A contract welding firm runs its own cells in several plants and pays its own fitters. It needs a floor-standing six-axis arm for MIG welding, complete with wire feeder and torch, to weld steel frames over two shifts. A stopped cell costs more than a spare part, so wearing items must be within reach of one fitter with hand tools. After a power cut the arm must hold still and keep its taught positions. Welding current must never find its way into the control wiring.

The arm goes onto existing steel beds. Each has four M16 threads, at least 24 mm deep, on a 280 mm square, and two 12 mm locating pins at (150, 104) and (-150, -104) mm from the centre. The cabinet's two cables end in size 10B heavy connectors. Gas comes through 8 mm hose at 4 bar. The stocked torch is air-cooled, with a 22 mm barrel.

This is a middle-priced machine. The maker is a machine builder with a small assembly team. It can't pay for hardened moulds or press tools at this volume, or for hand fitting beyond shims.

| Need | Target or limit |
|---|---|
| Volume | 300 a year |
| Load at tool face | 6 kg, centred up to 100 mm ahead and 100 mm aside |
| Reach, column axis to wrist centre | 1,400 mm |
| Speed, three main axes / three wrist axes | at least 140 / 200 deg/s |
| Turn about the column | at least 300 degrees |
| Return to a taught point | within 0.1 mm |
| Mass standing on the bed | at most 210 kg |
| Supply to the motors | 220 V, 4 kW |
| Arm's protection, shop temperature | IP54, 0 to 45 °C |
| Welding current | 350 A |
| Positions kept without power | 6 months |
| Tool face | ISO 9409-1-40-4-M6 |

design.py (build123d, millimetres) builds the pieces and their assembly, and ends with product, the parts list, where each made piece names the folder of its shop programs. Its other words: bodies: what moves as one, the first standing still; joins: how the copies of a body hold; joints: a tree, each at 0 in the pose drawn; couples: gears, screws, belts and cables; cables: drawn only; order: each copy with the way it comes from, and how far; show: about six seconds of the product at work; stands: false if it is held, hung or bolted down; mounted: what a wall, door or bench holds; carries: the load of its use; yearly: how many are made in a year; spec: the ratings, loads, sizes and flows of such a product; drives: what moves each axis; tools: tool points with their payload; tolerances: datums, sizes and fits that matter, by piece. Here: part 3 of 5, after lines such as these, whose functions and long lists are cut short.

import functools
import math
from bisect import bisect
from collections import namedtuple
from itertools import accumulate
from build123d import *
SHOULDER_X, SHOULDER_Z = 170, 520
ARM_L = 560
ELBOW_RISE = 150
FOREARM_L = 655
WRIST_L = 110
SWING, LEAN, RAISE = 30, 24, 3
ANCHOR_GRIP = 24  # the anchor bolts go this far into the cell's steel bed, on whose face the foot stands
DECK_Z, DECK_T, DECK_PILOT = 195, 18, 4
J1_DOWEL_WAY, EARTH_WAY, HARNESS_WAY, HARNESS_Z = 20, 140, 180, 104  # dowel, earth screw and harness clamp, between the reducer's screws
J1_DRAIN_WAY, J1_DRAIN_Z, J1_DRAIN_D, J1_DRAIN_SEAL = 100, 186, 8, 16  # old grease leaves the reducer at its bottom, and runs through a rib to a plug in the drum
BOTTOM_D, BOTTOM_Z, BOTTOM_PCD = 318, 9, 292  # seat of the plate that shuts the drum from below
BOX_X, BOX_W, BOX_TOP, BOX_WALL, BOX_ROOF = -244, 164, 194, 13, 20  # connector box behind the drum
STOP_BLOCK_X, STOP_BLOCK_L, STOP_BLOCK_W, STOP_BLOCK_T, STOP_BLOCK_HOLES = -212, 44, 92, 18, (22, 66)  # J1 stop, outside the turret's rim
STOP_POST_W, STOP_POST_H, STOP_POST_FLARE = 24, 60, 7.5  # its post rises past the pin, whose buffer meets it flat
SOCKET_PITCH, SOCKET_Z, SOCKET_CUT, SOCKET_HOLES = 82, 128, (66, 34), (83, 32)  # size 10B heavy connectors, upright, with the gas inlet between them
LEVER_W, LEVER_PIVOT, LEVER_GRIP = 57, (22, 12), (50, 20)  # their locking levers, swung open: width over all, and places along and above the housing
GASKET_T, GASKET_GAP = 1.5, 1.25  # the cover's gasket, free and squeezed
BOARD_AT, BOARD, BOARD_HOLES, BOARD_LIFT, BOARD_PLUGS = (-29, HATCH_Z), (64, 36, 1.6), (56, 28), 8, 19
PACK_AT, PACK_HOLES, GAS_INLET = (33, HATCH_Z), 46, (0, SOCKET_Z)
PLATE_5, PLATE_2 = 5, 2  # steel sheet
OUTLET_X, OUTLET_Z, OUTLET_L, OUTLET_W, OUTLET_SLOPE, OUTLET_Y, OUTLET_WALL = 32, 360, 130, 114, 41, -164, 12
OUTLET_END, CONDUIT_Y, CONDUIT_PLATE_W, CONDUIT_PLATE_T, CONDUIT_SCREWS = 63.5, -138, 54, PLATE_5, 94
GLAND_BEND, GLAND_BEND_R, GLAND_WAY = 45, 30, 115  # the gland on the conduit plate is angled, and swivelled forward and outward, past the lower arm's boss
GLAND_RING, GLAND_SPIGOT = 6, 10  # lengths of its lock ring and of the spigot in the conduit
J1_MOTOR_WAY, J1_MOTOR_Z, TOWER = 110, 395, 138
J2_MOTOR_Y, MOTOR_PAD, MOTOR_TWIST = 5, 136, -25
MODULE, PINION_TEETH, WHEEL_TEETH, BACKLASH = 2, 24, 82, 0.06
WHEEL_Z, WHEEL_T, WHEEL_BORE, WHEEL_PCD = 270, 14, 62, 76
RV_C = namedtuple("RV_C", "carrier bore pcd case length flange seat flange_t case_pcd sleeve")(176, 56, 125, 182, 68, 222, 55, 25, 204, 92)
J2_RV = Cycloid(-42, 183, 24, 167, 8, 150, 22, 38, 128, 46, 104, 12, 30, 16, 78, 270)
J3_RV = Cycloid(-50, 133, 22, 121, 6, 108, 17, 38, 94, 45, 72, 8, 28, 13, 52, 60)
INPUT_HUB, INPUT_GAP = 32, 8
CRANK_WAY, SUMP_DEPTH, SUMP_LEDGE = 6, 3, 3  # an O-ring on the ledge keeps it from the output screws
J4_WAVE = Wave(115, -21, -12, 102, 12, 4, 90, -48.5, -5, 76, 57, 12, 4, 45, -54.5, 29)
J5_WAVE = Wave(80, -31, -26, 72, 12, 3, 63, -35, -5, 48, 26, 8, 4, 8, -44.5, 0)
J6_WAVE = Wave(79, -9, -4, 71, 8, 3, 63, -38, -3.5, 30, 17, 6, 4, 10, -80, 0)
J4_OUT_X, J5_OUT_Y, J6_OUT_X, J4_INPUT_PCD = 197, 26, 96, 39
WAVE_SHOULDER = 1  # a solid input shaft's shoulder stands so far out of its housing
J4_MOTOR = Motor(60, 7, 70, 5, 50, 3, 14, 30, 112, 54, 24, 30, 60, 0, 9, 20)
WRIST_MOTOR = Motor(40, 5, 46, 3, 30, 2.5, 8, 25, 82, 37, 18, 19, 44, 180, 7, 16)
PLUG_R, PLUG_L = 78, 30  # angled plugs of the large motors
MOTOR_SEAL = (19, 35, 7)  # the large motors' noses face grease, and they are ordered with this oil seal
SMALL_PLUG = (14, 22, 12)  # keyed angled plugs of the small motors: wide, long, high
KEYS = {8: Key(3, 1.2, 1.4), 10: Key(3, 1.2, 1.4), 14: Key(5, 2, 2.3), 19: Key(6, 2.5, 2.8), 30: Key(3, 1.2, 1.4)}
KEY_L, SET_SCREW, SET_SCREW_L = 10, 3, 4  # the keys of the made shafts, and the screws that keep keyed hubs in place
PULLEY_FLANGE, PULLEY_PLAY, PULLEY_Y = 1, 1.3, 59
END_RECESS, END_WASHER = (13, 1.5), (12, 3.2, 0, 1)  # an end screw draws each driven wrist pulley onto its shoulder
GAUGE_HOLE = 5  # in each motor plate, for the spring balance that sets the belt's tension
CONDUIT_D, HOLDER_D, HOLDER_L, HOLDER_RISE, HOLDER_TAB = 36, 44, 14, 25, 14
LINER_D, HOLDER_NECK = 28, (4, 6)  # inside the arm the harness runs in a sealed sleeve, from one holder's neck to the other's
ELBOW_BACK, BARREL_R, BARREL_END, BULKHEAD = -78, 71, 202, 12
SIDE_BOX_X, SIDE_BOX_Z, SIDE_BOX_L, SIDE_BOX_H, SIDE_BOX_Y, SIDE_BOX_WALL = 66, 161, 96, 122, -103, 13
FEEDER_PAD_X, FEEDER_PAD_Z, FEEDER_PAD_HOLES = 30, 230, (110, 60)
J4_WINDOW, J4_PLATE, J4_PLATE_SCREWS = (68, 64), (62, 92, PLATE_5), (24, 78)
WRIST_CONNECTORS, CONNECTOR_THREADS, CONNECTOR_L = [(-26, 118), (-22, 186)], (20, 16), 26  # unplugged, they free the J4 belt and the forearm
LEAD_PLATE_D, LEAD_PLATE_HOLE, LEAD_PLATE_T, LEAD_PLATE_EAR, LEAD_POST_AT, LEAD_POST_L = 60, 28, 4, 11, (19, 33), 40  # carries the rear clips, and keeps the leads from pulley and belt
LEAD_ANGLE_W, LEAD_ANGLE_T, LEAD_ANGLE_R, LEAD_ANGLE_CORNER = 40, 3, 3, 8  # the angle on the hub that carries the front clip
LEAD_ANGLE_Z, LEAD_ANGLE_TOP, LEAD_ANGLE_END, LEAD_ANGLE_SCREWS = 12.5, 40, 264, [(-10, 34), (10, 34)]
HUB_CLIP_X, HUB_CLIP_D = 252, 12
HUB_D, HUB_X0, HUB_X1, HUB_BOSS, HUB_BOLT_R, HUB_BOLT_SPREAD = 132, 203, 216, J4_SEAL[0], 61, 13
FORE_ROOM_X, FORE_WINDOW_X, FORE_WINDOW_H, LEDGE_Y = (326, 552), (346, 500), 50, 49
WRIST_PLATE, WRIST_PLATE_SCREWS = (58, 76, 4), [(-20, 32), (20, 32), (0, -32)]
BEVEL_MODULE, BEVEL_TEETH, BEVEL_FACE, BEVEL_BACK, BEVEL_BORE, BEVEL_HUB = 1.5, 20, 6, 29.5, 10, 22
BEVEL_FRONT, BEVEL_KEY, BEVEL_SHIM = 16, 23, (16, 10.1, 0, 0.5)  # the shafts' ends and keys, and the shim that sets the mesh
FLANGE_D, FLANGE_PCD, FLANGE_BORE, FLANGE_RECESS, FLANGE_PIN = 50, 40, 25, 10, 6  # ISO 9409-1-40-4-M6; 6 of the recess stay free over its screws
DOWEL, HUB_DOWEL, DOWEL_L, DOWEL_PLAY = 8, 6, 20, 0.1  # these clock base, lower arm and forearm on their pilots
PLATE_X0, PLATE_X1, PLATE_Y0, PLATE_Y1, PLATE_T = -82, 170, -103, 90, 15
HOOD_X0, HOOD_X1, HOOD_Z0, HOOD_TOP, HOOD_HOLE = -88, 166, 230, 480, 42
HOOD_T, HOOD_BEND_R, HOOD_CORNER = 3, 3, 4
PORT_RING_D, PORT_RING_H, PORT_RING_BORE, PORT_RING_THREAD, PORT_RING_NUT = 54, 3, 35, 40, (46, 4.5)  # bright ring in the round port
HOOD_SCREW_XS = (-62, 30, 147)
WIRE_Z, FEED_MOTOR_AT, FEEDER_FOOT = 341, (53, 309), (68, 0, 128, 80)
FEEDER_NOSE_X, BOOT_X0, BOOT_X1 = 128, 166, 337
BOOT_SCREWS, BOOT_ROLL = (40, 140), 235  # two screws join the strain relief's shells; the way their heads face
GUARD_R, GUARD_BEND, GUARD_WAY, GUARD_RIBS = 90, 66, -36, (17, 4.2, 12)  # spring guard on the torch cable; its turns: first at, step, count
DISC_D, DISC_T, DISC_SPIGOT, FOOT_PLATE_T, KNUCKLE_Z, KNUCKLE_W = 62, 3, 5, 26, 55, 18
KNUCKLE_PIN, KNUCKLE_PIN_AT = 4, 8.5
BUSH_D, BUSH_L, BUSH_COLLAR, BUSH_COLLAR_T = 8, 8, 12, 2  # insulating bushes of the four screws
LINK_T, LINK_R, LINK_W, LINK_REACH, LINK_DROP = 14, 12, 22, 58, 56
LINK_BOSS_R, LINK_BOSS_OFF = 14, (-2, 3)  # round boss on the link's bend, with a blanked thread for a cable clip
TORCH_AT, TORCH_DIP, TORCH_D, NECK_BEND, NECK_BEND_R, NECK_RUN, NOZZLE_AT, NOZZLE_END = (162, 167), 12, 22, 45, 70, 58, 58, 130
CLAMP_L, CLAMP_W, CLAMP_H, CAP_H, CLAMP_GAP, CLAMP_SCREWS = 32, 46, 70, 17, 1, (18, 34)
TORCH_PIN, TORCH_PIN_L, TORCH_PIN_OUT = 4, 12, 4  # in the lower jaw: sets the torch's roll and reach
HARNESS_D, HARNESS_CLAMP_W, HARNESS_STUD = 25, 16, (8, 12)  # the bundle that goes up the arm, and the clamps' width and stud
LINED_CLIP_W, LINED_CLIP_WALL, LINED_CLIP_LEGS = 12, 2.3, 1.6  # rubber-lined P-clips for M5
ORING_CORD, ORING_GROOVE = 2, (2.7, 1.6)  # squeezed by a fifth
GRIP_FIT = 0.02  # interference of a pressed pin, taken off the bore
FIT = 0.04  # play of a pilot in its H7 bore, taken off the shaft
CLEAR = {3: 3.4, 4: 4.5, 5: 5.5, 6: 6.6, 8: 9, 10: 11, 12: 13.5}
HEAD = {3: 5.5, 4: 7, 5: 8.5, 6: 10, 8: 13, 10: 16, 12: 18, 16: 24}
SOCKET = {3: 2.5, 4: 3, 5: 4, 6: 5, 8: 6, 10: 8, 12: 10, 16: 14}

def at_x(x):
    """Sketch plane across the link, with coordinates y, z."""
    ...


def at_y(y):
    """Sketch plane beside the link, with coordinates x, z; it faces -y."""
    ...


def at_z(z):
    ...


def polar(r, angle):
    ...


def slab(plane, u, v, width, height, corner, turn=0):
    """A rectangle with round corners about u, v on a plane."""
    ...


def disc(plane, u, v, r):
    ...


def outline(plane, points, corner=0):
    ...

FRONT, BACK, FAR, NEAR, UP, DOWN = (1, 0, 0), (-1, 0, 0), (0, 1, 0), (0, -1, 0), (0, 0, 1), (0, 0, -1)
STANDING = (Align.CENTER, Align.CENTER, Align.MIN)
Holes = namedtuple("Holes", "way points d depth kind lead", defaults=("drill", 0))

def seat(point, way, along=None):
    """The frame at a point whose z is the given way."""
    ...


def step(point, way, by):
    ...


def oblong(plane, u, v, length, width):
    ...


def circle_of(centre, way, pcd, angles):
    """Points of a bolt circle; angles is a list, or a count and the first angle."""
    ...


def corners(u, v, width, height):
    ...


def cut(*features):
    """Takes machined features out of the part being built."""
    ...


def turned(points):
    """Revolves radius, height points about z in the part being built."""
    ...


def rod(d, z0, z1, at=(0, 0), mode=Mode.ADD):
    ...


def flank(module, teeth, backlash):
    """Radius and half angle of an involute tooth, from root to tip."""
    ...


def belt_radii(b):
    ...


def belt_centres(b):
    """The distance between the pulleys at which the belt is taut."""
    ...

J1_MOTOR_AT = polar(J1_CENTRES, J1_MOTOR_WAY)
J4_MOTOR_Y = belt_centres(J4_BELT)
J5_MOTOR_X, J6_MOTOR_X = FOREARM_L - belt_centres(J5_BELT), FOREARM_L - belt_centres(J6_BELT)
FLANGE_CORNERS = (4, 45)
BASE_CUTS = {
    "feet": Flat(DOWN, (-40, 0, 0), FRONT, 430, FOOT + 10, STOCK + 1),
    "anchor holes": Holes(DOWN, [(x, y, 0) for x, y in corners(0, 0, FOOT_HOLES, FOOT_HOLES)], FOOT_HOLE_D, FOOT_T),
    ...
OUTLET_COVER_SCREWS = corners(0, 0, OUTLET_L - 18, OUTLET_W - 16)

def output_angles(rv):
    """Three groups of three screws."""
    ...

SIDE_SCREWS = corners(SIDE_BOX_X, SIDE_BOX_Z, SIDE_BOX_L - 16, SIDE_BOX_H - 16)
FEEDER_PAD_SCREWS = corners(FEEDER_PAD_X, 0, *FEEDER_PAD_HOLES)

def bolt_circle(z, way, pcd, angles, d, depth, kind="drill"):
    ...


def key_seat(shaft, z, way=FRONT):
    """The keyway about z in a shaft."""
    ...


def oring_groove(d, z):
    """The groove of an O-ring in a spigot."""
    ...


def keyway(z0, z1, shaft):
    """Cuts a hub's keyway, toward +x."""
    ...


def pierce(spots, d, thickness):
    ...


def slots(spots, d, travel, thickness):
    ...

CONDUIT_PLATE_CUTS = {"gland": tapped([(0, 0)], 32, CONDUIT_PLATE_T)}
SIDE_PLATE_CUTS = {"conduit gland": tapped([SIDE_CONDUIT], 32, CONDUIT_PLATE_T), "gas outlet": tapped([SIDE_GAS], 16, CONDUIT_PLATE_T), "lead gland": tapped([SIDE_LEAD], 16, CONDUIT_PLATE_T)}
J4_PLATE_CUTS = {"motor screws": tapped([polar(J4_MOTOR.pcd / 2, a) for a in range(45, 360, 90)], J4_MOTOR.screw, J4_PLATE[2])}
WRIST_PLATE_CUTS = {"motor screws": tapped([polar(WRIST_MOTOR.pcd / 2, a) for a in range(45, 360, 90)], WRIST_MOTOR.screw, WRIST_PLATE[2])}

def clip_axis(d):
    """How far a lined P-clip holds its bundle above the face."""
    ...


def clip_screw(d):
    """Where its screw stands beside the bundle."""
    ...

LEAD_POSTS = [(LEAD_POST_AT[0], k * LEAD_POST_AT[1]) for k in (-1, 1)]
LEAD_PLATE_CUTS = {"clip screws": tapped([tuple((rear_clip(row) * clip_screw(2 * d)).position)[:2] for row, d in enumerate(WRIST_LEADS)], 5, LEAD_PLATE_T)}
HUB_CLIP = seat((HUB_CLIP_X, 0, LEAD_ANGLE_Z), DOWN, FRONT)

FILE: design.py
LEAD_ANGLE_CUTS = {"clip screw": Holes(DOWN, [tuple((HUB_CLIP * clip_screw(HUB_CLIP_D)).position)], 5, LEAD_ANGLE_T, "tap through")}


def make_j4_lead_plate():
    with BuildPart() as plate:
        with BuildSketch():
            Circle(LEAD_PLATE_D / 2)
            for u, v in LEAD_POSTS:
                SlotCenterPoint((u / 2, v / 2), (u, v), LEAD_PLATE_EAR)
            Circle(LEAD_PLATE_HOLE / 2, mode=Mode.SUBTRACT)
        extrude(amount=LEAD_PLATE_T)
        fillet([e for e in plate.edges().filter_by(Axis.Z) if abs(math.hypot(e.center().X, e.center().Y) - LEAD_PLATE_D / 2) < 0.01 and abs(e.center().Y) > 1], 2)
        pierce(LEAD_POSTS, CLEAR[4], LEAD_PLATE_T)
        cut(*LEAD_PLATE_CUTS.values())
    return plate.part

def make_j4_lead_angle():
    inside_x, inside_z = HUB_X1 + LEAD_ANGLE_T, LEAD_ANGLE_Z + LEAD_ANGLE_T
    with BuildPart() as angle:
        with BuildSketch(at_y(0)):
            with BuildLine():
                FilletPolyline((inside_x, LEAD_ANGLE_TOP), (inside_x, inside_z), (LEAD_ANGLE_END, inside_z), radius=LEAD_ANGLE_R)
                FilletPolyline((HUB_X1, LEAD_ANGLE_TOP), (HUB_X1, LEAD_ANGLE_Z), (LEAD_ANGLE_END, LEAD_ANGLE_Z), radius=LEAD_ANGLE_R + LEAD_ANGLE_T)
                Line((HUB_X1, LEAD_ANGLE_TOP), (inside_x, LEAD_ANGLE_TOP))
                Line((LEAD_ANGLE_END, LEAD_ANGLE_Z), (LEAD_ANGLE_END, inside_z))
            make_face()
        extrude(amount=LEAD_ANGLE_W / 2, both=True)
        fillet(angle.edges().filter_by(Axis.X).group_by(Axis.Z)[-1] + angle.edges().filter_by(Axis.Z).group_by(Axis.X)[-1], LEAD_ANGLE_CORNER)
        cut(Holes(BACK, [(HUB_X1, *s) for s in LEAD_ANGLE_SCREWS], CLEAR[4], LEAD_ANGLE_T), *LEAD_ANGLE_CUTS.values())
    return angle.part


def make_bottom_plate():
    with BuildPart() as plate:
        rod(BOTTOM_D - 1, 0, PLATE_2)
        pierce([p[:2] for p in BASE_CUTS["bottom screws"].points], CLEAR[5], PLATE_2)
    return plate.part


def make_turret_cover():
    with BuildPart() as cover:
        extrude(slab(at_z(0), 0, 0, OUTLET_L - 3, OUTLET_W, 4), PLATE_2)
        pierce(OUTLET_COVER_SCREWS, CLEAR[4], PLATE_2)
    return cover.part


def make_conduit_plate():
    with BuildPart() as plate:
        extrude(slab(at_z(0), 0, 0, OUTLET_W, CONDUIT_PLATE_W, 2), CONDUIT_PLATE_T)
        pierce([(k * CONDUIT_SCREWS / 2, 0) for k in (-1, 1)], CLEAR[5], CONDUIT_PLATE_T)
        cut(*CONDUIT_PLATE_CUTS.values())
    return plate.part


def make_elbow_box_plate():
    with BuildPart() as plate:
        extrude(slab(at_z(0), SIDE_BOX_X, SIDE_BOX_Z, SIDE_BOX_L, SIDE_BOX_H, 6), CONDUIT_PLATE_T)
        pierce(SIDE_SCREWS, CLEAR[4], CONDUIT_PLATE_T)
        cut(*SIDE_PLATE_CUTS.values())
    return plate.part


def make_j4_motor_plate():
    with BuildPart() as plate:
        extrude(slab(at_z(0), 0, 0, *J4_PLATE[:2], 6), J4_PLATE[2])
        pierce([(0, 0)], J4_MOTOR.pilot + 0.3, J4_PLATE[2])
        slots(corners(0, 0, *J4_PLATE_SCREWS), CLEAR[5], 4, J4_PLATE[2])
        pierce([(0, k * J4_PLATE_SCREWS[1] / 2) for k in (-1, 1)], GAUGE_HOLE, J4_PLATE[2])
        cut(*J4_PLATE_CUTS.values())
    return plate.part


def make_wrist_motor_plate():
    with BuildPart() as plate:
        extrude(slab(at_z(0), 0, 0, *WRIST_PLATE[:2], 5), WRIST_PLATE[2])
        pierce([(0, 0)], WRIST_MOTOR.pilot + 0.3, WRIST_PLATE[2])
        slots(WRIST_PLATE_SCREWS, CLEAR[4], 5, WRIST_PLATE[2])
        pierce([(7 - WRIST_PLATE[0] / 2, 0)], GAUGE_HOLE, WRIST_PLATE[2])
        cut(*WRIST_PLATE_CUTS.values())
    return plate.part


PLATE_Z = FEEDER_PAD_Z + PLATE_T
HOOD_SCREWS = [(x, FEEDER_PAD_Z + PLATE_T / 2) for x in HOOD_SCREW_XS]
HOOD_STUD = (140, 290)


def make_feeder_hood():
    with BuildPart() as hood:
        with BuildSketch(at_x(HOOD_X0)):
            with BuildLine():
                FilletPolyline((PLATE_Y0, HOOD_Z0), (PLATE_Y0, HOOD_TOP - HOOD_T), (PLATE_Y1, HOOD_TOP - HOOD_T), radius=HOOD_BEND_R)
                FilletPolyline((PLATE_Y0 - HOOD_T, HOOD_Z0), (PLATE_Y0 - HOOD_T, HOOD_TOP), (PLATE_Y1, HOOD_TOP), radius=HOOD_BEND_R + HOOD_T)
                Line((PLATE_Y0, HOOD_Z0), (PLATE_Y0 - HOOD_T, HOOD_Z0))
                Line((PLATE_Y1, HOOD_TOP - HOOD_T), (PLATE_Y1, HOOD_TOP))
            make_face()
        extrude(amount=HOOD_X1 - HOOD_X0, dir=FRONT)
        fillet(hood.edges().filter_by(Axis.Y).group_by(Axis.Z)[0] + hood.edges().filter_by(Axis.Z).group_by(Axis.Y)[-1], HOOD_CORNER)
        for spots, d in ((HOOD_SCREWS, CLEAR[5]), ([FEED_MOTOR_AT], HOOD_HOLE), ([HOOD_STUD], CLEAR[6])):
            cut(Holes(NEAR, [(x, PLATE_Y0 - HOOD_T, z) for x, z in spots], d, HOOD_T))
    return hood.part


def make_battery_board():
    with BuildPart() as board:
        extrude(slab(at_z(0), 0, 0, *BOARD[:2], 2), BOARD[2])
        pierce(corners(0, 0, *BOARD_HOLES), 3.2, BOARD[2])
    return board.part


# ---------------------------------------------------------------- Milled pieces
STOP_BLOCK_CUTS = {"screw holes": Holes(UP, [(*s, STOP_BLOCK_T) for s in corners(0, 0, *STOP_BLOCK_HOLES)], CLEAR[10], STOP_BLOCK_T)}
FEEDER_SCREWS = corners(*FEEDER_FOOT)
PLATE_SINK = 10  # leaves 4 of air between the screws in the elbow and the feeder's foot, which is at welding voltage
FEEDER_PLATE_CUTS = {"counterbores": Holes(UP, [(*s, PLATE_Z) for s in FEEDER_PAD_SCREWS], 18, PLATE_SINK, "sink"),
                     "pad holes": Holes(UP, [(*s, PLATE_Z - PLATE_SINK) for s in FEEDER_PAD_SCREWS], CLEAR[8], PLATE_T - PLATE_SINK),
                     "feeder screws": Holes(UP, [(*s, PLATE_Z) for s in FEEDER_SCREWS], 6, PLATE_T, "tap through"),
                     "hood screws": Holes(NEAR, [(x, PLATE_Y0, z) for x, z in HOOD_SCREWS], 5, 16, "tap")}
FOOT_FACE, KNUCKLE_X, KNUCKLE_Y, FOOT_GRIP = DISC_T + FOOT_PLATE_T, DISC_T + FOOT_PLATE_T / 2, -KNUCKLE_W / 2, 17
LINK_Y = (KNUCKLE_W + LINK_T) / 2
BRACKET_FOOT_CUTS = {"counterbores": Holes(FRONT, circle_of((FOOT_FACE, 0, 0), FRONT, FLANGE_PCD, FLANGE_CORNERS), BUSH_COLLAR + 0.5, FOOT_PLATE_T - FOOT_GRIP, "sink"),
                     "screw holes": Holes(FRONT, circle_of((DISC_T + FOOT_GRIP, 0, 0), FRONT, FLANGE_PCD, FLANGE_CORNERS), BUSH_D + 0.2, FOOT_GRIP),
                     "pilot recess": Holes(BACK, [(DISC_T, 0, 0)], FLANGE_BORE, 3, "bore", 0.5),
                     "pin hole": Holes(BACK, [(DISC_T, 0, FLANGE_PCD / 2)], FLANGE_PIN + 0.1, 12),
                     "knuckle hole": Holes(NEAR, [(KNUCKLE_X, KNUCKLE_Y, KNUCKLE_Z)], CLEAR[8], KNUCKLE_W),
                     "knuckle pin hole": Holes(NEAR, [(KNUCKLE_X, KNUCKLE_Y, KNUCKLE_Z + KNUCKLE_PIN_AT)], KNUCKLE_PIN + 0.02, KNUCKLE_W, "ream")}
TORCH_PLACE = Pos(TORCH_AT[0], 0, TORCH_AT[1]) * Rot(0, TORCH_DIP, 0)
LINK_PIVOT, LINK_PIN = [(TORCH_PLACE.inverse() * Pos(KNUCKLE_X, 0, KNUCKLE_Z + above)).position for above in (0, KNUCKLE_PIN_AT)]
LINK_CORNER = (-CLAMP_L / 2 - LINK_REACH, -LINK_DROP)
LINK_BOSS = step(LINK_CORNER, LINK_BOSS_OFF, 1)
LINK_SCREWS = [(LINK_Y, -LINK_DROP + k * 5.5) for k in (-1, 1)]
CAP_SCREWS = corners(0, 0, *CLAMP_SCREWS)
LINK_CUTS = {"knuckle thread": Holes(NEAR, [(LINK_PIVOT.X, KNUCKLE_W / 2, LINK_PIVOT.Z)], 8, LINK_T, "tap through"),
             "pin hole": Holes(NEAR, [(LINK_PIN.X, KNUCKLE_W / 2, LINK_PIN.Z)], KNUCKLE_PIN - GRIP_FIT, LINK_T, "ream"),
             "boss thread": Holes(UP, [(LINK_BOSS[0], LINK_Y, LINK_BOSS[1] + LINK_BOSS_R)], 5, 10, "tap"),
             "clamp screws": Holes(FRONT, [(-CLAMP_L / 2, *s) for s in LINK_SCREWS], 5, 12, "tap")}
CLAMP_CUTS = {"counterbores": Holes(FRONT, [(CLAMP_L / 2, *s) for s in LINK_SCREWS], 9.5, 7, "sink"),
              "link holes": Holes(FRONT, [(CLAMP_L / 2 - 7, *s) for s in LINK_SCREWS], CLEAR[5], CLAMP_L - 7),
              "cap screws": Holes(UP, [(*s, -CLAMP_GAP / 2) for s in CAP_SCREWS], 5, 14, "tap"),
              "pin hole": Holes(UP, [(0, 0, 1 - TORCH_D / 2)], TORCH_PIN - GRIP_FIT, TORCH_PIN_L - TORCH_PIN_OUT + 1, "ream blind")}
CAP_CUTS = {"screw holes": Holes(UP, [(*s, CAP_H) for s in CAP_SCREWS], CLEAR[5], CAP_H - CLAMP_GAP / 2)}


def stop_block_outline():
    return slab(at_z(0), 0, 0, STOP_BLOCK_L, STOP_BLOCK_W, 3)


def stop_post_outline():
    narrow, wide = STOP_POST_W / 2, STOP_POST_W / 2 + STOP_BLOCK_L * math.tan(math.radians(STOP_POST_FLARE))
    return outline(at_z(STOP_BLOCK_T), [(STOP_BLOCK_L / 2, -narrow), (STOP_BLOCK_L / 2, narrow), (-STOP_BLOCK_L / 2, wide), (-STOP_BLOCK_L / 2, -wide)], 2)


def make_j1_stop_block():
    with BuildPart() as block:
        extrude(stop_block_outline(), STOP_BLOCK_T)
        extrude(stop_post_outline(), STOP_POST_H - STOP_BLOCK_T, dir=UP)
        cut(*STOP_BLOCK_CUTS.values())
    return block.part


def feeder_plate_outline():
    return slab(at_z(FEEDER_PAD_Z), (PLATE_X0 + PLATE_X1) / 2, (PLATE_Y0 + PLATE_Y1) / 2, PLATE_X1 - PLATE_X0, PLATE_Y1 - PLATE_Y0, 3)


def make_feeder_plate():
    with BuildPart() as plate:
        extrude(feeder_plate_outline(), PLATE_T)
        cut(*FEEDER_PLATE_CUTS.values())
    return plate.part


def bracket_foot_outline():
    with BuildSketch(at_x(DISC_T)) as s:
        Circle(DISC_D / 2)
        with Locations((KNUCKLE_Y, 0)):
            Rectangle(KNUCKLE_W, KNUCKLE_Z + FOOT_PLATE_T / 2 + 1, align=(Align.MIN, Align.MIN))
        fillet([v for v in s.vertices() if 5 < v.Y < DISC_D], 5.5)
    return s.sketch


def make_bracket_foot():
    with BuildPart() as foot:
        extrude(bracket_foot_outline(), FOOT_PLATE_T, dir=FRONT)
        with BuildSketch(at_y(0)):  # round knuckle
            with Locations((KNUCKLE_X, KNUCKLE_Z)):
                Rectangle(2 * FOOT_PLATE_T, FOOT_PLATE_T, align=(Align.CENTER, Align.MIN))
                Circle(FOOT_PLATE_T / 2, mode=Mode.SUBTRACT)
        extrude(amount=DISC_D / 2, both=True, mode=Mode.SUBTRACT)
        cut(*BRACKET_FOOT_CUTS.values())
    return foot.part


def link_outline():
    corner, pivot = LINK_CORNER, (LINK_PIVOT.X, LINK_PIVOT.Z)
    with BuildSketch(at_y(LINK_Y + LINK_T / 2)) as s:
        with Locations(((corner[0] + pivot[0]) / 2, (corner[1] + pivot[1]) / 2)):
            SlotCenterToCenter(math.dist(corner, pivot), 2 * LINK_R, math.degrees(math.atan2(corner[1] - pivot[1], corner[0] - pivot[0])))
        with Locations(corner):
            Rectangle(LINK_REACH, LINK_W, align=(Align.MIN, Align.CENTER))
        with Locations(LINK_BOSS):
            Circle(LINK_BOSS_R)
        fillet([v for v in s.vertices() if math.dist((v.X, v.Y), corner) < 2 * LINK_BOSS_R], 5.5)
    return s.sketch


def make_bracket_link():
    with BuildPart() as link:
        extrude(link_outline(), LINK_T, dir=NEAR)
        cut(*LINK_CUTS.values())
    return link.part


def jaw_outline(height):
    """One half of the torch clamp, seen along the torch."""
    with BuildSketch(at_x(-CLAMP_L / 2)) as s:
        with Locations((0, (height + math.copysign(CLAMP_GAP / 2, height)) / 2)):
            RectangleRounded(CLAMP_W, abs(height) - CLAMP_GAP / 2, 2)
        Circle(TORCH_D / 2, mode=Mode.SUBTRACT)
    return s.sketch


def make_torch_clamp():
    with BuildPart() as clamp:
        extrude(jaw_outline(-CLAMP_H), CLAMP_L, dir=FRONT)
        cut(*CLAMP_CUTS.values())
    return clamp.part


def make_clamp_cap():
    with BuildPart() as cap:
        extrude(jaw_outline(CAP_H), CLAMP_L, dir=FRONT)
        cut(*CAP_CUTS.values())
    return cap.part


# ---------------------------------------------------------------- Bought units, to their catalogue sizes
def plain(*features):
    """Threads and holes of bought units."""
    cut(*[f._replace(kind="drill") for f in features])


def small_plug(point, way, lead):
    """Adds a socket with its angled plug on a face; the cable leaves toward lead."""
    wide, long, high = SMALL_PLUG
    face = Plane(seat(point, way, lead))
    extrude(slab(face.offset(-3), 0, 0, wide + 2, wide + 2, 2), 6)
    extrude(slab(face.offset(3), (long - wide) / 2, 0, long, wide, 3), high - 3)


def plug_end(point, way, lead):
    """Where the cable leaves a small plug, and the way into it."""
    wide, long, high = SMALL_PLUG
    return (*step(step(point, way, (high + 3) / 2), lead, long - wide / 2), tuple(-w for w in lead))


def small_plugs(m, side):
    """Power and encoder plug. The J4 motor goes through a window, and has both on its end; a wrist motor has them on one side."""
    if m == J4_MOTOR:
        return [((0, v, -m.length - m.cap_l), DOWN, FRONT) for v in (-2, 15)]
    return [((side * out / 2, -side * 4, z), (side, 0, 0), (0, side, 0)) for out, z in ((m.frame, 10 - m.length), (m.cap, -m.length - m.cap_l / 2))]


def shaft_key(shaft, z, length):
    """Adds the key that a unit's shaft comes with, toward +x."""
    width, out, _ = KEYS[shaft]
    extrude(oblong(Plane(seat((shaft / 2 + out, 0, z), FRONT, UP)), length / 2, 0, length, width - 0.02), -width)


def parallel_key():
    with BuildPart() as key:
        extrude(oblong(at_z(0), 0, 0, KEY_L, KEYS[BEVEL_BORE].width), KEYS[BEVEL_BORE].width)
    return key.part


def motor_housing(m, side=1):
    with BuildPart() as case:
        extrude(slab(at_z(0), 0, 0, m.frame, m.frame, m.frame / 12), -m.flange_t)
        with BuildSketch(at_z(-m.flange_t)):
            if m.frame > 100:  # round and ribbed, with four tie-bolt ribs
                Circle(m.frame / 2 - 2)
                with PolarLocations(m.frame / 2 - 2, 40, 4.5):
                    Rectangle(4, 4.5, mode=Mode.SUBTRACT)
                with PolarLocations(m.frame / 2 - 1, 4):
                    Circle(6)
            else:
                Rectangle(m.frame, m.frame)
                with PolarLocations(m.pcd / 2 + 3, 4, 45):
                    Circle(HEAD[m.screw] / 2 + 3.5, mode=Mode.SUBTRACT)
        extrude(amount=m.flange_t - m.length)
        if m.frame > 100:
            rod(m.frame - 3, -m.length, 10 - m.length)
            plug = polar(PLUG_R, m.plug)
            rod(24, 4 - m.length, 4 + PLUG_L - m.length, plug)
            rod(18, 12 - m.length, PLUG_L - m.length, polar(PLUG_R - 12, m.plug))
        elif m == WRIST_MOTOR:
            small_plug(*small_plugs(m, side)[0])
        rod(m.pilot - FIT, 0, m.pilot_l)
        rod(0.87 * m.frame, 5 - m.length, -m.flange_t, mode=Mode.SUBTRACT)
        rod(m.shaft + 0.1, -m.length, m.pilot_l, mode=Mode.SUBTRACT)
        if m.frame > 100:
            rod(MOTOR_SEAL[1], m.pilot_l - MOTOR_SEAL[2], m.pilot_l, mode=Mode.SUBTRACT)
        plain(bolt_circle(0, UP, m.pcd, FLANGE_CORNERS, CLEAR[m.screw], m.flange_t))
    return case.part


def ring(outside, inside, z0, z1):
    with BuildPart() as part:
        turned([(inside / 2, z0), (outside / 2, z0), (outside / 2, z1), (inside / 2, z1)])
    return part.part


def motor_seal(m):
    """Its lip faces the grease."""
    return seat((0, 0, m.pilot_l), DOWN) * shaft_seal(*MOTOR_SEAL)


def motor_stator(m):
    return ring(0.87 * m.frame, m.rotor + 1, -m.flange_t - 6 - m.stack, -m.flange_t - 6)


def motor_brake(m):
    return ring(0.76 * m.frame, m.shaft + 0.6, 5 - m.length, -m.flange_t - 14 - m.stack)


def motor_encoder(m, side=1):
    with BuildPart() as cap:
        rod(m.cap, -m.length - m.cap_l, -m.length)
        fillet(cap.edges().sort_by(Axis.Z)[0], m.cap / 12)
        rod(m.shaft + 0.6, -m.length - 11, -m.length, mode=Mode.SUBTRACT)
        if m.frame > 100:
            extrude(disc(Plane(seat((0, 0, -m.length - 13), (*polar(1, -m.plug), 0))), 0, 0, 8).translate((*polar(m.cap / 2 - 4, -m.plug), 0)), 18)
        else:
            for plug in small_plugs(m, side)[m == WRIST_MOTOR:]:
                small_plug(*plug)
    return cap.part


def shaft_thread(m):
    return bolt_circle(m.shaft_l, UP, 0, [0], 6, 18, "tap")


def motor_rotor(m):
    with BuildPart() as rotor:
        rod(m.shaft - 0.01, -m.length - 10, m.shaft_l)
        rod(m.rotor, -m.flange_t - 6 - m.stack, -m.flange_t - 6)
        shaft_key(m.shaft, m.key_z, m.key_l)
        if m.frame > 100:
            plain(shaft_thread(m))
    return rotor.part


def oring(d):
    with BuildPart() as seal:
        Torus(d / 2 - ORING_GROOVE[1] + ORING_CORD / 2, ORING_CORD / 2)
    return seal.part


def face_oring(recess):
    """Lies against the wall of a recess whose mouth is at z = 0."""
    with BuildPart() as seal:
        with Locations((0, 0, -ORING_GROOVE[1] / 2)):
            Torus((recess - ORING_CORD) / 2, ORING_CORD / 2)
    return seal.part


RV_C_CUTS = {"carrier": bolt_circle(0, DOWN, RV_C.pcd, (9, 0), 10, 20, "tap"), "sleeve": bolt_circle(WHEEL_Z - DECK_Z, UP, WHEEL_PCD, (6, 0), 6, 14, "tap")}
RV_C_DOWEL = Holes(DOWN, [(*polar(RV_C.pcd / 2, J1_DOWEL_WAY), 0)], DOWEL - GRIP_FIT, DOWEL_L / 2)


def hollow_cycloid_case():
    with BuildPart() as case:
        rod(RV_C.case - FIT, 8, RV_C.length)
        rod(RV_C.flange, RV_C.seat - RV_C.flange_t, RV_C.seat)
        rod(RV_C.case - 18, 8, RV_C.length, mode=Mode.SUBTRACT)
        oring_groove(RV_C.case, RV_C.seat + 6)
        plain(bolt_circle(RV_C.seat, UP, RV_C.case_pcd, (8, 22.5), CLEAR[10], RV_C.flange_t))
    return case.part


def hollow_cycloid_carrier():
    with BuildPart() as carrier:
        rod(RV_C.carrier - FIT, 0, 7)
        rod(RV_C.case - 18.2, 7, RV_C.length)
        rod(RV_C.bore, 0, RV_C.length, mode=Mode.SUBTRACT)
        rod(RV_C.sleeve + 0.2, 40, RV_C.length, mode=Mode.SUBTRACT)
        rod(RV_C.sleeve + 10.2, 40, 50.2, mode=Mode.SUBTRACT)
        plain(RV_C_CUTS["carrier"], RV_C_DOWEL, bolt_circle(0, DOWN, RV_C.pcd, [J1_DRAIN_WAY], J1_DRAIN_D, RV_C.length))
    return carrier.part


def hollow_cycloid_input():
    with BuildPart() as sleeve:
        rod(RV_C.sleeve, 40.1, WHEEL_Z - DECK_Z)
        rod(RV_C.sleeve + 10, 40.1, 50.1)
        rod(WHEEL_BORE - FIT, WHEEL_Z - DECK_Z, WHEEL_Z - DECK_Z + 6)
        rod(RV_C.bore, 40, RV_C.length + 20, mode=Mode.SUBTRACT)
        plain(RV_C_CUTS["sleeve"])
    return sleeve.part


def cycloid_threads(rv):
    return bolt_circle(rv.out_h, UP, rv.out_pcd, output_angles(rv), rv.out_screw, 2 * rv.out_screw - 1, "tap")


def cycloid_dowel(rv):
    return bolt_circle(rv.out_h, UP, rv.out_pcd, [0], DOWEL - GRIP_FIT, DOWEL_L / 2)


def cycloid_case(rv):
    with BuildPart() as case:
        rod(rv.spigot - FIT, -rv.spigot_l, rv.case_h)
        rod(rv.flange, 0, rv.flange_t)
        rod(rv.out + 0.2, -rv.spigot_l, rv.case_h, mode=Mode.SUBTRACT)
        oring_groove(rv.spigot, -6)
        plain(bolt_circle(rv.flange_t, UP, rv.pcd, (16, 11.25), CLEAR[rv.screw], rv.flange_t))
    return case.part


def cycloid_output(rv):
    with BuildPart() as carrier:
        rod(rv.out - FIT, -rv.spigot_l, rv.out_h)
        rod(INPUT_HUB + 2, -rv.spigot_l, rv.out_h - 5, mode=Mode.SUBTRACT)
        plain(cycloid_threads(rv), cycloid_dowel(rv), bolt_circle(rv.out_h, UP, rv.sump - CRANK_WAY, (3, 0), CRANK_WAY, rv.out_h + rv.spigot_l))
    return carrier.part


INPUT_GEAR_L = 15


def cycloid_input(m):
    """The input gear that comes with the reducer, bored for the motor's keyed shaft."""
    with BuildPart() as gear:
        rod(INPUT_HUB, INPUT_GAP, m.shaft_l + 3)
        with BuildSketch(at_z(m.shaft_l + 3)):
            Circle(12)
            with PolarLocations(12, 14):
                Circle(1.6, mode=Mode.SUBTRACT)
        extrude(amount=INPUT_GEAR_L - 3)
        rod(m.shaft, INPUT_GAP, m.shaft_l, mode=Mode.SUBTRACT)
        rod(CLEAR[6], m.shaft_l, m.shaft_l + INPUT_GEAR_L, mode=Mode.SUBTRACT)
        keyway(INPUT_GAP, m.shaft_l - 4, m.shaft)
    return gear.part


def wave_threads(w):
    return bolt_circle(0, UP, w.out_pcd, (w.out_count, 0), w.out_screw, 10, "tap")


J4_INPUT_THREADS = bolt_circle(J4_WAVE.end, DOWN, J4_INPUT_PCD, (6, 0), 3, 5, "tap")
J5_INPUT_THREAD = bolt_circle(J5_WAVE.end, DOWN, 0, [0], 3, 8, "tap")
J6_INPUT_KEYWAY = key_seat(J6_WAVE.shaft, BEVEL_KEY - J6_OUT_X)


def wave_shaft_d(w):
    return w.bore + 6 if w.bore else w.shaft + 4


def wave_housing(w, first_hole):
    with BuildPart() as case:
        rod(w.body - FIT, w.body_z0, w.body_z1)
        rod(w.flange, w.flange_z0, w.flange_z1)
        rod(w.out + 0.2, -13.2, 0, mode=Mode.SUBTRACT)
        rod(wave_shaft_d(w) + 0.2, w.body_z0, 0, mode=Mode.SUBTRACT)
        plain(bolt_circle(w.flange_z1, UP, w.pcd, (w.count, first_hole), CLEAR[w.screw], w.flange_z1 - w.flange_z0))
    return case.part


def wave_output(w):
    with BuildPart() as out:
        rod(w.out - FIT, -13, 0)
        if w.bore:
            rod(wave_shaft_d(w) + 0.2, -13, 0, mode=Mode.SUBTRACT)
        plain(wave_threads(w))
    return out.part


def wave_input(w):
    with BuildPart() as shaft:
        if w.bore:
            rod(wave_shaft_d(w) - 0.01, w.end, -1)
            rod(w.shaft - FIT, w.end, w.body_z0 - 0.4)
            rod(w.bore, w.end, 0, mode=Mode.SUBTRACT)
            plain(J4_INPUT_THREADS)
        else:
            rod(wave_shaft_d(w) - 0.01, w.body_z0 - WAVE_SHOULDER, -13.3)
            rod(w.shaft - 0.01, w.end, w.body_z0)
        if w == J5_WAVE:
            shaft_key(w.shaft, w.end + 0.3, 8)
            plain(J5_INPUT_THREAD)
        if w == J6_WAVE:
            cut(J6_INPUT_KEYWAY)
    return shaft.part


def belt_point(b, s, h):
    """The point s along the belt from the top of the motor pulley, h outside its pitch line."""
    (r1, r2), centres = belt_radii(b), belt_centres(b)
    a = math.asin((r1 - r2) / centres)
    run, wrap = centres * math.cos(a), r2 * (math.pi - 2 * a)
    if s < run:
        return (r1 + h) * math.sin(a) + s * math.cos(a), (r1 + h) * math.cos(a) - s * math.sin(a)
    if s < run + wrap:
        x, y = polar(r2 + h, math.degrees(math.pi / 2 - a - (s - run) / r2))
        return centres + x, y
    if s < 2 * run + wrap:
        return centres + (r2 + h) * math.sin(a) - (s - run - wrap) * math.cos(a), -(r2 + h) * math.cos(a) - (s - run - wrap) * math.sin(a)
    return polar(r1 + h, math.degrees(a - math.pi / 2 - (s - 2 * run - wrap) / r1))


def belt(b):
    (r1, r2), centres = belt_radii(b), belt_centres(b)
    a, z = math.asin((r1 - r2) / centres), b.start + PULLEY_FLANGE + PULLEY_PLAY / 2
    tooth = [(-0.28, 0), (-0.16, b.depth), (0.16, b.depth), (0.28, 0)]
    inside = [belt_point(b, (k + 0.5 + u) * b.pitch, -b.land - depth) for k in range(b.teeth) for u, depth in tooth]
    p, q = polar(r1 + b.back, 90 - math.degrees(a)), polar(r2 + b.back, 90 - math.degrees(a))
    with BuildPart() as loop:
        with BuildLine(at_z(z)) as back:
            Line(p, (centres + q[0], q[1]))
            ThreePointArc((centres + q[0], q[1]), (centres + r2 + b.back, 0), (centres + q[0], -q[1]))
            Line((centres + q[0], -q[1]), (p[0], -p[1]))
            ThreePointArc((p[0], -p[1]), (-r1 - b.back, 0), p)
        extrude(Face(back.wire(), [Wire.make_polygon([(x, y, z) for x, y in inside])]), b.width, dir=UP)
    return loop.part


def pulley_turn(b, driven):
    """The angle from a pulley's keyway at which a groove takes one of the belt's teeth."""
    centres = belt_centres(b)
    x, y = belt_point(b, (math.ceil(centres / b.pitch) + 1.5) * b.pitch if driven else (b.teeth - 0.5) * b.pitch, 0)
    return math.degrees(math.atan2(y, x - centres * driven))


def set_screw_holes(bore, hub, z):
    """One screw bears on the key and one on the shaft."""
    return [Holes(way, [step((0, 0, z), way, hub / 2)], SET_SCREW, hub / 2 - tip + 1, "tap") for way, tip in ((FRONT, bore / 2 + KEYS[bore].out), (FAR, bore / 2))]


# Only the motor pulleys have flanges, so each belt slides sideways onto its driven pulley. hub: diameter, from z, to z.
Pulley = namedtuple("Pulley", "belt driven bore hub set_screws")


def track(b):
    """Where a pulley's teeth begin and end."""
    return b.start + PULLEY_FLANGE, b.start + PULLEY_FLANGE + b.width + PULLEY_PLAY


def pulley_threads(p):
    return set_screw_holes(p.bore, p.hub[0], sum(p.hub[1:]) / 2) if p.set_screws else []


def pulley(p):
    b, (z0, z1) = p.belt, track(p.belt)
    teeth = b.large if p.driven else b.small
    r = teeth * b.pitch / (2 * math.pi) - b.land - 0.02
    with BuildPart() as wheel:
        with BuildSketch(at_z(z0)):
            Circle(r)
            with PolarLocations(r, teeth, pulley_turn(b, p.driven)):
                Polygon((0.3, 0.34 * b.pitch), (-b.depth - 0.15, 0.2 * b.pitch), (-b.depth - 0.15, -0.2 * b.pitch), (0.3, -0.34 * b.pitch), align=None, mode=Mode.SUBTRACT)
        extrude(amount=z1 - z0)
        if p.hub:
            rod(*p.hub)
        if not p.driven:
            rod(2 * r + 4, b.start, z0)
            rod(2 * r + 4, z1, z1 + PULLEY_FLANGE)
        elif p.set_screws:  # a nose that meets only the bearing's inner ring
            rod(p.bore + 3.5, 0, p.hub[1])
        else:
            rod(END_RECESS[0], z1 - END_RECESS[1], z1, mode=Mode.SUBTRACT)
        rod(p.bore, -10, z1 + 10, mode=Mode.SUBTRACT)
        keyway(-10, z1 + 10, p.bore)
        plain(*pulley_threads(p))
    return wheel.part


BEVEL_THREADS = set_screw_holes(BEVEL_BORE, BEVEL_HUB, BEVEL_KEY + 1)


def bevel_gear():
    """A mitre gear with its cone's apex on the origin and its hub toward +z."""
    cone = BEVEL_MODULE * BEVEL_TEETH / math.sqrt(2)
    inner, root = 1 - BEVEL_FACE / cone, 1.25 * BEVEL_MODULE
    form = [(r * math.cos(math.radians(a)) - cone, r * math.sin(math.radians(a))) for r, a in flank(BEVEL_MODULE, BEVEL_TEETH * math.sqrt(2), 0.15)]
    form[0] = (-root - 0.4, form[0][1])
    form = form + [(h, -t) for h, t in form[::-1]]
    on_cone = lambda h, f: (f * (cone + h) / math.sqrt(2), f * (cone - h) / math.sqrt(2))
    tooth = Solid.make_loft([Wire.make_polygon([(on_cone(h, f)[0], f * t, on_cone(h, f)[1]) for h, t in form]) for f in (inner, 1)], ruled=True)
    toe, heel = on_cone(-root, inner - 0.01), on_cone(-root, 1.01)
    with BuildPart() as gear:
        turned([(BEVEL_BORE / 2, toe[1]), toe, heel, (BEVEL_HUB / 2, heel[1] + 2), (BEVEL_HUB / 2, BEVEL_BACK - 1), (6.25, BEVEL_BACK - 1), (6.25, BEVEL_BACK), (BEVEL_BORE / 2, BEVEL_BACK)])
        with PolarLocations(0, BEVEL_TEETH):
            add(tooth)
        keyway(0, BEVEL_BACK, BEVEL_BORE)
        plain(*BEVEL_THREADS)
    return gear.part


def bearing_ring(sizes, outer):
    bore, outside, width = sizes
    race = bore + 0.32 * (outside - bore)
    return ring(outside, race + 0.2, 0, width) if outer else ring(race, bore, 0, width)


def shaft_seal(bore, outside, width):
    with BuildPart() as seal:
        turned([(outside / 2, 0), (outside / 2, width), (bore / 2 + 1, width), (bore / 2 - 0.3, 2), (bore / 2 + 2, 1), (bore / 2 + 3, width - 2), (outside / 2 - 2, width - 2), (outside / 2 - 2, 0)])
    return seal.part


def hexagon(flats, z0, z1, mode=Mode.ADD):
    with BuildSketch(at_z(z0)) as s:
        RegularPolygon(flats / 2, 6, major_radius=False)
    extrude(s.sketch, z1 - z0, mode=mode)


@functools.cache
def screw(standard, m, length):
    with BuildPart() as part:
        if standard == "ISO4026":
            rod(m, -length, 0)
            hexagon(m / 2, -length / 2, 0, Mode.SUBTRACT)
        else:
            high, r = (m, HEAD[m] / 2) if standard == "ISO4762" else (0.55 * m, 0.95 * m)
            crown = [(r, 0.9 * high), (r - 0.1 * m, high)] if standard == "ISO4762" else [(r, 0.2 * high), (0.78 * r, 0.7 * high), (0.45 * r, high)]
            turned([(0, -length), (0.42 * m, -length), (m / 2, 0.08 * m - length), (m / 2, 0), (r, 0), *crown, (0, high)])
            hexagon(SOCKET[m] if standard == "ISO4762" else 0.6 * m, 0.45 * high, high, Mode.SUBTRACT)
    return part.part


Fitting = namedtuple("Fitting", "thread length flats height bore")
FITTINGS = {"Conduit gland": Fitting(32, 8, 42, 10, 27), "Turret gland": Fitting(32, 10, 36, 20, 22), "Elbow gland": Fitting(20, 10, 24, 18, 14), "Lead gland": Fitting(16, 8, 20, 16, 11),
            "Gas coupling": Fitting(16, 12, 19, 16, 8), "Grease nipple": Fitting(8, 5.5, 9, 9, 0), "Board standoff": Fitting(3, 5, 5.5, BOARD_LIFT, 0),
            "Wrist connector": Fitting(CONNECTOR_THREADS[0], BULKHEAD, 22, CONNECTOR_L, 0), "Wrist encoder connector": Fitting(CONNECTOR_THREADS[1], BULKHEAD, 18, CONNECTOR_L, 0),
            "Lead plate standoff": Fitting(4, 8, 7, LEAD_POST_L, 0)}
FITTINGS["Angled conduit gland"] = FITTINGS["Conduit gland"]


def standoff_thread(name):
    f = FITTINGS[name]
    return bolt_circle(f.height, UP, 0, [0], f.thread, 2 * f.thread, "tap")


def fitting(name):
    f = FITTINGS[name]
    with BuildPart() as part:
        rod(f.thread, -f.length, 0)
        if name.endswith("standoff"):
            hexagon(f.flats, 0, f.height)
            plain(standoff_thread(name))
        elif name.endswith("connector"):  # socket, coupling ring, plug
            r = f.flats / 2
            hexagon(f.flats, 0, 4)
            turned([(0, 4), (r - 2, 4), (r - 2, 6), (r, 6), (r, 17), (r - 2, 18), (r - 3, f.height), (0, f.height)])
        else:
            hexagon(f.flats, 0, 0.4 * f.height)
            rod(0.96 * f.flats, 0.4 * f.height, f.height)
            fillet(part.edges().sort_by(Axis.Z)[-1], 0.2 * f.height if f.bore else 2)
            if name == "Conduit gland":  # the spigot on which the conduit is sealed and locked
                rod(f.bore + 3, f.height, 2 * f.height)
            rod(f.bore or f.thread / 3, -f.length, 2 * f.height, mode=Mode.SUBTRACT)
    return part.part


def in_gland_bend(angle):
    """The frame on the angled gland's middle line, so far round its bend."""
    return Pos(GLAND_BEND_R, 0, 0.4 * FITTINGS["Angled conduit gland"].height) * Rot(0, angle, 0) * Pos(-GLAND_BEND_R, 0, 0)

def angled_gland():
    """A conduit gland with a bend toward x between its hexagon and its lock ring."""
    f = FITTINGS["Angled conduit gland"]
    with BuildPart() as gland:
        rod(f.thread, -f.length, 0)
        hexagon(f.flats, 0, 0.4 * f.height)
        rod(f.bore, -f.length, f.height, mode=Mode.SUBTRACT)
        with BuildSketch(Plane(in_gland_bend(0))):
            Circle(CONDUIT_D / 2)
            Circle(f.bore / 2, mode=Mode.SUBTRACT)
        revolve(axis=Axis((GLAND_BEND_R, 0, 0.4 * f.height), FAR), revolution_arc=GLAND_BEND)
        end = Plane(in_gland_bend(GLAND_BEND))
        extrude(disc(end, 0, 0, 0.48 * f.flats), GLAND_RING)
        fillet(gland.edges().filter_by(GeomType.CIRCLE).sort_by(Axis(end.origin, end.z_dir))[-1], 0.2 * f.height)
        extrude(disc(end, 0, 0, (f.bore + 3) / 2), GLAND_RING + GLAND_SPIGOT)
        extrude(disc(end, 0, 0, f.bore / 2), GLAND_RING + GLAND_SPIGOT, mode=Mode.SUBTRACT)
    return gland.part


def heavy_socket():
    with BuildPart() as socket:
        extrude(slab(at_z(0), 0, 0, SOCKET_HOLES[0] + 10, SOCKET_HOLES[1] + 11, 4), 4)
        extrude(slab(at_z(4), 0, 0, 73, 43, 5), 24)
        extrude(slab(at_z(0), 0, 0, SOCKET_CUT[0] - 2, SOCKET_CUT[1] - 2, 2), -14)
        extrude(slab(at_z(28), 0, 0, 65, 35, 3), -12, mode=Mode.SUBTRACT)
        with Locations((0, 0, 16)):
            with GridLocations(8, 10, 7, 3):
                Cylinder(1.25, 8, align=STANDING)
        for end in (-1, 1):  # a stirrup lever at each end
            pivot, grip = [(end * x, z) for x, z in (LEVER_PIVOT, LEVER_GRIP)]
            for at in (pivot, grip):
                extrude(disc(at_y(0), *at, 3), LEVER_W / 2, both=True)
            with BuildSketch(at_y(LEVER_W / 2), at_y(2 - LEVER_W / 2)):
                SlotCenterPoint([(a + b) / 2 for a, b in zip(pivot, grip)], grip, 9)
            extrude(amount=2)
        pierce(corners(0, 0, *SOCKET_HOLES), CLEAR[4], 4)
    return socket.part


def battery_pack():
    with BuildPart() as pack:
        extrude(slab(at_z(0), 0, 0, 34, PACK_HOLES + 9, 3), 2)
        extrude(slab(at_z(2), 0, 0, 34, 34, 3), 16)
        pierce([(0, k * PACK_HOLES / 2) for k in (-1, 1)], CLEAR[3], 2)
    return pack.part


def conduit_holder():
    """A sealed coupling on a foot: the conduit comes in along y, and the liner goes on from it."""
    with BuildPart() as holder:
        extrude(slab(at_z(0), 0, -HOLDER_TAB / 2 + 1, 22, HOLDER_L + HOLDER_TAB - 2, 2), 3)
        extrude(slab(at_z(3), 0, 0, 16, HOLDER_L, 2), HOLDER_RISE - 3)
        extrude(disc(at_y(0), 0, HOLDER_RISE, HOLDER_D / 2), HOLDER_L / 2, both=True)
        extrude(disc(at_y(HOLDER_L), 0, HOLDER_RISE, LINER_D / 2 + 3), HOLDER_L)
        for d, y0, y1 in ((CONDUIT_D + 1, -HOLDER_L / 2, HOLDER_NECK[0]), (LINER_D - 2, *HOLDER_NECK), (LINER_D + 1, HOLDER_NECK[1], HOLDER_L)):
            extrude(disc(at_y(y1), 0, HOLDER_RISE, d / 2), y1 - y0, mode=Mode.SUBTRACT)
        pierce([(0, -HOLDER_TAB)], CLEAR[5], 3)
    return holder.part


CLIP_AT, CLIP_T = (12, 3.5), 2


def p_clip():
    """Its lead runs along x."""
    with BuildPart() as clip:
        extrude(slab(at_z(0), 0, 3, 12, 18, 2), CLIP_T)
        extrude(disc(at_x(0), *CLIP_AT, CLIP_AT[1]), 5, both=True)
        extrude(disc(at_x(0), *CLIP_AT, 2.1), 6, both=True, mode=Mode.SUBTRACT)
        pierce([(0, 0)], CLEAR[6], CLIP_T)
    return clip.part


def lined_clip(d):
    hole = clip_screw(d).position.Y
    with BuildPart() as clip:
        extrude(oblong(Plane(seat((0, 0, 0), UP, FAR)), (hole + LINED_CLIP_W / 2 - 2) / 2, 0, hole + LINED_CLIP_W / 2 + 2, LINED_CLIP_W - 0.2), LINED_CLIP_LEGS)
        extrude(disc(at_x(0), 0, clip_axis(d), clip_axis(d) - 0.05), LINED_CLIP_W / 2, both=True)
        extrude(disc(at_x(0), 0, clip_axis(d), d / 2), LINED_CLIP_W / 2, both=True, mode=Mode.SUBTRACT)
        pierce([(0, hole)], 5.3, LINED_CLIP_LEGS)
    return clip.part


def harness_clamp(bore, drop):
    """Stands on its stud, drop from the wall to the harness, which runs along x."""
    with BuildPart() as clamp:
        rod(HARNESS_STUD[0], -HARNESS_STUD[1], drop)
        hexagon(13, 0, 6.5)
        extrude(disc(at_x(0), 0, drop, bore / 2 + 4), HARNESS_CLAMP_W / 2, both=True)
        extrude(disc(at_x(0), 0, drop, bore / 2), HARNESS_CLAMP_W / 2, both=True, mode=Mode.SUBTRACT)
    return clamp.part


def port_ring():
    with BuildPart() as bush:
        rod(PORT_RING_D, 0, PORT_RING_H)
        rod(PORT_RING_THREAD, -HOOD_T - PORT_RING_NUT[1], 0)
        rod(PORT_RING_BORE, -HOOD_T - PORT_RING_NUT[1], PORT_RING_H, mode=Mode.SUBTRACT)
        fillet(bush.edges().group_by(Axis.Z)[-1], PORT_RING_H - 0.5)
    return bush.part


def insulating_bush():
    with BuildPart() as bush:
        rod(BUSH_COLLAR, 0, BUSH_COLLAR_T)
        rod(BUSH_D, -BUSH_L, 0)
        rod(6.2, -BUSH_L, BUSH_COLLAR_T, mode=Mode.SUBTRACT)
    return bush.part


def rubber_buffer():
    with BuildPart() as buffer:
        turned([(0, -10), (3, -10), (3, 0), (10, 0), (9, 9), (0, 9)])
    return buffer.part


def tube_grommet():
    with BuildPart() as grommet:
        turned([(6.75, -6), (8.25, -6), (8.25, 0), (11, 0), (11, 1.5), (7.5, 1.5), (6.75, 0.5)])
    return grommet.part


def nut(m, flats, height):
    with BuildPart() as part:
        hexagon(flats, 0, height)
        rod(m, 0, height, mode=Mode.SUBTRACT)
    return part.part


def dowel(d, length):
    with BuildPart() as pin:
        rod(d, 0, length)
        chamfer(pin.edges().filter_by(GeomType.CIRCLE), 0.5)
    return pin.part


PLUG_THREAD = Holes(FRONT, [(FEEDER_NOSE_X, 0, WIRE_Z)], 20, 16, "tap")
CURRENT_SOCKET = Holes(BACK, [(14, -2, PLATE_Z + 20)], 13, 28)  # for a 13 mm welding cable plug, EN 60974-12
ROLL_X, ROLL_D, TENSION_X = 68, 40, 112


def feeder_frame():
    with BuildPart() as frame:
        extrude(slab(at_z(PLATE_Z), FEEDER_FOOT[0], 0, FEEDER_FOOT[2] + 18, FEEDER_FOOT[3] + 18, 6), 6)
        extrude(slab(at_y(-16), 70, 318, 112, 138, 3), 10)
        extrude(slab(at_y(20), FEEDER_NOSE_X - 16, WIRE_Z, 32, 52, 4), 36)  # outlet guide
        extrude(slab(at_y(14), 24, WIRE_Z, 20, 28, 4), 30)  # inlet guide
        extrude(slab(at_y(12), 78, 392, 92, 14, 4), 34)  # pressure arm
        extrude(slab(at_y(12), 32, PLATE_Z + 19, 36, 30, 3), 28)  # welding current socket
        plain(PLUG_THREAD, CURRENT_SOCKET, Holes(UP, [(*s, PLATE_Z + 6) for s in FEEDER_SCREWS], CLEAR[6], 6))
    return frame.part


def feeder_motor():
    with BuildPart() as motor:
        turned([(0, 0), (36, 0), (36, 16), (31, 18), (31, 66), (27, 70), (15, 70), (15, 78), (0, 78)])
        hexagon(20, 78, 86)
    return motor.part


def feed_roll():
    with BuildPart() as roll:
        turned([(0, 0), (8, 0), (8, 9), (ROLL_D / 2 - 0.1, 9), (ROLL_D / 2 - 0.1, 15), (ROLL_D / 2 - 0.8, 16), (ROLL_D / 2 - 0.1, 17), (ROLL_D / 2 - 0.1, 23), (7, 23), (7, 29), (0, 29)])
    return roll.part


def knob(d, stem, height):
    with BuildPart() as part:
        turned([(0, 0), (d / 4, 0), (d / 4, stem), (d / 2, stem), (d / 2, height - 3), (d / 2 - 3, height), (0, height)])
    return part.part


def torch_plug():
    with BuildPart() as plug:
        turned([(0, -14), (10, -14), (10, 0), (17, 0), (17, 16), (13, 18), (13, BOOT_X0 - FEEDER_NOSE_X), (0, BOOT_X0 - FEEDER_NOSE_X)])
    return plug.part


def torch_boot():
    length = BOOT_X1 - BOOT_X0
    with BuildPart() as boot:
        turned([(0, 0), (16, 0), (18, 6), (20, 70), (20, length - 46), (17, length - 24), (17, length - 12), (19, length - 10), (19, length - 2), (17, length), (0, length)])
        for z in BOOT_SCREWS:  # sunk screw heads
            cut(Holes(FRONT, [(21, 0, z)], 7, 9))
            extrude(disc(at_x(12), 0, z, 2.8), 2.5)
        extrude(slab(at_y(0), 0, length - 8, 10, 14, 3), -23)  # lug on the collar
    return boot.part


def spring_guard():
    bend, (first, pitch, count) = Axis((GUARD_R, 0, 0), FAR), GUARD_RIBS
    turn_of_wire = Solid.make_torus(10.4, 1.5)
    with BuildPart() as guard:
        with BuildSketch():
            Circle(10)
            Circle(8.6, mode=Mode.SUBTRACT)
        revolve(axis=bend, revolution_arc=GUARD_BEND)
        add([turn_of_wire.rotate(bend, first + k * pitch) for k in range(count)])
    return guard.part


TORCH_TAIL = -86
NECK_TIP = Pos(NECK_RUN, 0, -NECK_BEND_R) * Rot(0, NECK_BEND, 0) * Pos(0, 0, NECK_BEND_R) * Rot(0, 90, 0)


def torch_body():
    with BuildPart() as torch:
        turned([(0, TORCH_TAIL), (13, TORCH_TAIL), (16, TORCH_TAIL + 4), (16, -CLAMP_L / 2 - 1), (TORCH_D / 2, -CLAMP_L / 2 - 1), (TORCH_D / 2, CLAMP_L / 2 + 1), (0, CLAMP_L / 2 + 1)])
        plain(Holes(NEAR, [(0, -TORCH_D / 2, 0)], TORCH_PIN + 0.02, TORCH_PIN_OUT + 0.5))
    return torch.part


def torch_nut():
    with BuildPart() as nut:
        hexagon(24, CLAMP_L / 2 + 1, CLAMP_L / 2 + 12)
        rod(20, CLAMP_L / 2 + 12, CLAMP_L)
    return nut.part


def torch_neck():
    with BuildPart() as neck:
        with BuildLine(Plane.XZ):
            run = Line((CLAMP_L, 0), (NECK_RUN, 0))
            bend = JernArc((NECK_RUN, 0), (1, 0), NECK_BEND_R, -NECK_BEND)
            Line(bend @ 1, bend @ 1 + (bend % 1) * (NOZZLE_AT - 22))
        sweep(disc(at_x(CLAMP_L), 0, 0, 7))
    return neck.part


def torch_nozzle():
    with BuildPart() as nozzle:
        turned([(8.5, NOZZLE_AT), (10.5, NOZZLE_AT), (10.5, NOZZLE_END - 16), (9.5, NOZZLE_END), (8, NOZZLE_END), (8.5, NOZZLE_END - 16)])
    return nozzle.part


def contact_tip():
    with BuildPart() as tip:
        turned([(0.6, NOZZLE_AT), (6, NOZZLE_AT), (6, NOZZLE_END - 32), (4, NOZZLE_END - 30), (4, NOZZLE_END - 8), (2, NOZZLE_END - 2), (0.6, NOZZLE_END - 2)])
    return tip.part


BASE = Pos(0, 0, ANCHOR_GRIP) * Rot(0, 0, -90)
TURRET = BASE * Rot(0, 0, SWING)
ARM = TURRET * Pos(SHOULDER_X, 0, SHOULDER_Z) * Rot(0, -LEAN, 0)
ELBOW = ARM * Pos(0, 0, ARM_L) * Rot(0, -RAISE, 0)
FORE = ELBOW * Pos(0, 0, ELBOW_RISE)
WRIST = FORE * Pos(FOREARM_L, 0, 0)
FLANGE = WRIST * Pos(WRIST_L, 0, 0)
TORCH = FLANGE * TORCH_PLACE
ALONG_X = seat((0, 0, 0), FRONT, FAR)


def rolled(angle):
    return polar(1, angle)[0], 0, polar(1, angle)[1]


BOX_OUTSIDE = BASE * seat((BOX_X - PLATE_5, 0, 0), FRONT, FAR)
HATCH_OUTSIDE = BOX_OUTSIDE * Pos(0, 0, -GASKET_GAP - PLATE_5)
HATCH_INSIDE = HATCH_OUTSIDE * Pos(0, 0, PLATE_5)
J1_WHEEL = TURRET * Rot(0, 0, J1_MOTOR_WAY + 180 / WHEEL_TEETH)
J1_PINION = TURRET * Pos(*J1_MOTOR_AT) * Rot(0, 0, J1_MOTOR_WAY + 180)
J1_DRIVE = TURRET * seat((*J1_MOTOR_AT, J1_MOTOR_Z), DOWN, FRONT)
J1_ROTOR = J1_PINION * seat((0, 0, J1_MOTOR_Z), DOWN, FRONT)
J2_DRIVE = TURRET * seat((SHOULDER_X, J2_MOTOR_Y, SHOULDER_Z), NEAR, rolled(MOTOR_TWIST + 270))
J2_CASE = TURRET * seat((SHOULDER_X, J2_RV.seat_y, SHOULDER_Z), NEAR, FRONT)
J2_OUT = ARM * seat((0, J2_RV.seat_y, 0), NEAR, FRONT)
J3_DRIVE = ELBOW * seat((0, 0, 0), NEAR, rolled(MOTOR_TWIST + 90))
J3_CASE = ELBOW * seat((0, J3_RV.seat_y, 0), NEAR, FRONT)
J3_OUT = ARM * seat((0, J3_RV.seat_y, ARM_L), NEAR, FRONT)
J4_UNIT = FORE * ALONG_X * Pos(0, 0, J4_OUT_X)
J4_DRIVE = FORE * seat((ELBOW_BACK, J4_MOTOR_Y, 0), BACK, NEAR)
J4_LOOP = J4_DRIVE
J5_UNIT = WRIST * seat((0, J5_OUT_Y, 0), NEAR, FRONT)
J5_DRIVE = FORE * seat((J5_MOTOR_X, LEDGE_Y, 0), FAR, FRONT)
J5_LOOP = J5_DRIVE * Pos(0, 0, PULLEY_Y - LEDGE_Y)
J6_UNIT = WRIST * ALONG_X * Pos(0, 0, J6_OUT_X)
J6_DRIVE = FORE * seat((J6_MOTOR_X, -LEDGE_Y, 0), NEAR, FRONT)
J6_LOOP = J6_DRIVE * Pos(0, 0, PULLEY_Y - LEDGE_Y)
CROSS = WRIST * seat((0, 0, 0), NEAR, FRONT)
BEVELS = [CROSS, WRIST * seat((0, 0, 0), FRONT, NEAR) * Rot(0, 0, 180 / BEVEL_TEETH)]
J6_INPUT = BEVELS[1] * Pos(0, 0, J6_OUT_X)
BEVEL_SPACER = (14, 10.1, BEVEL_BACK + BEVEL_SHIM[3], J6_OUT_X + J6_WAVE.body_z0 - WAVE_SHOULDER)
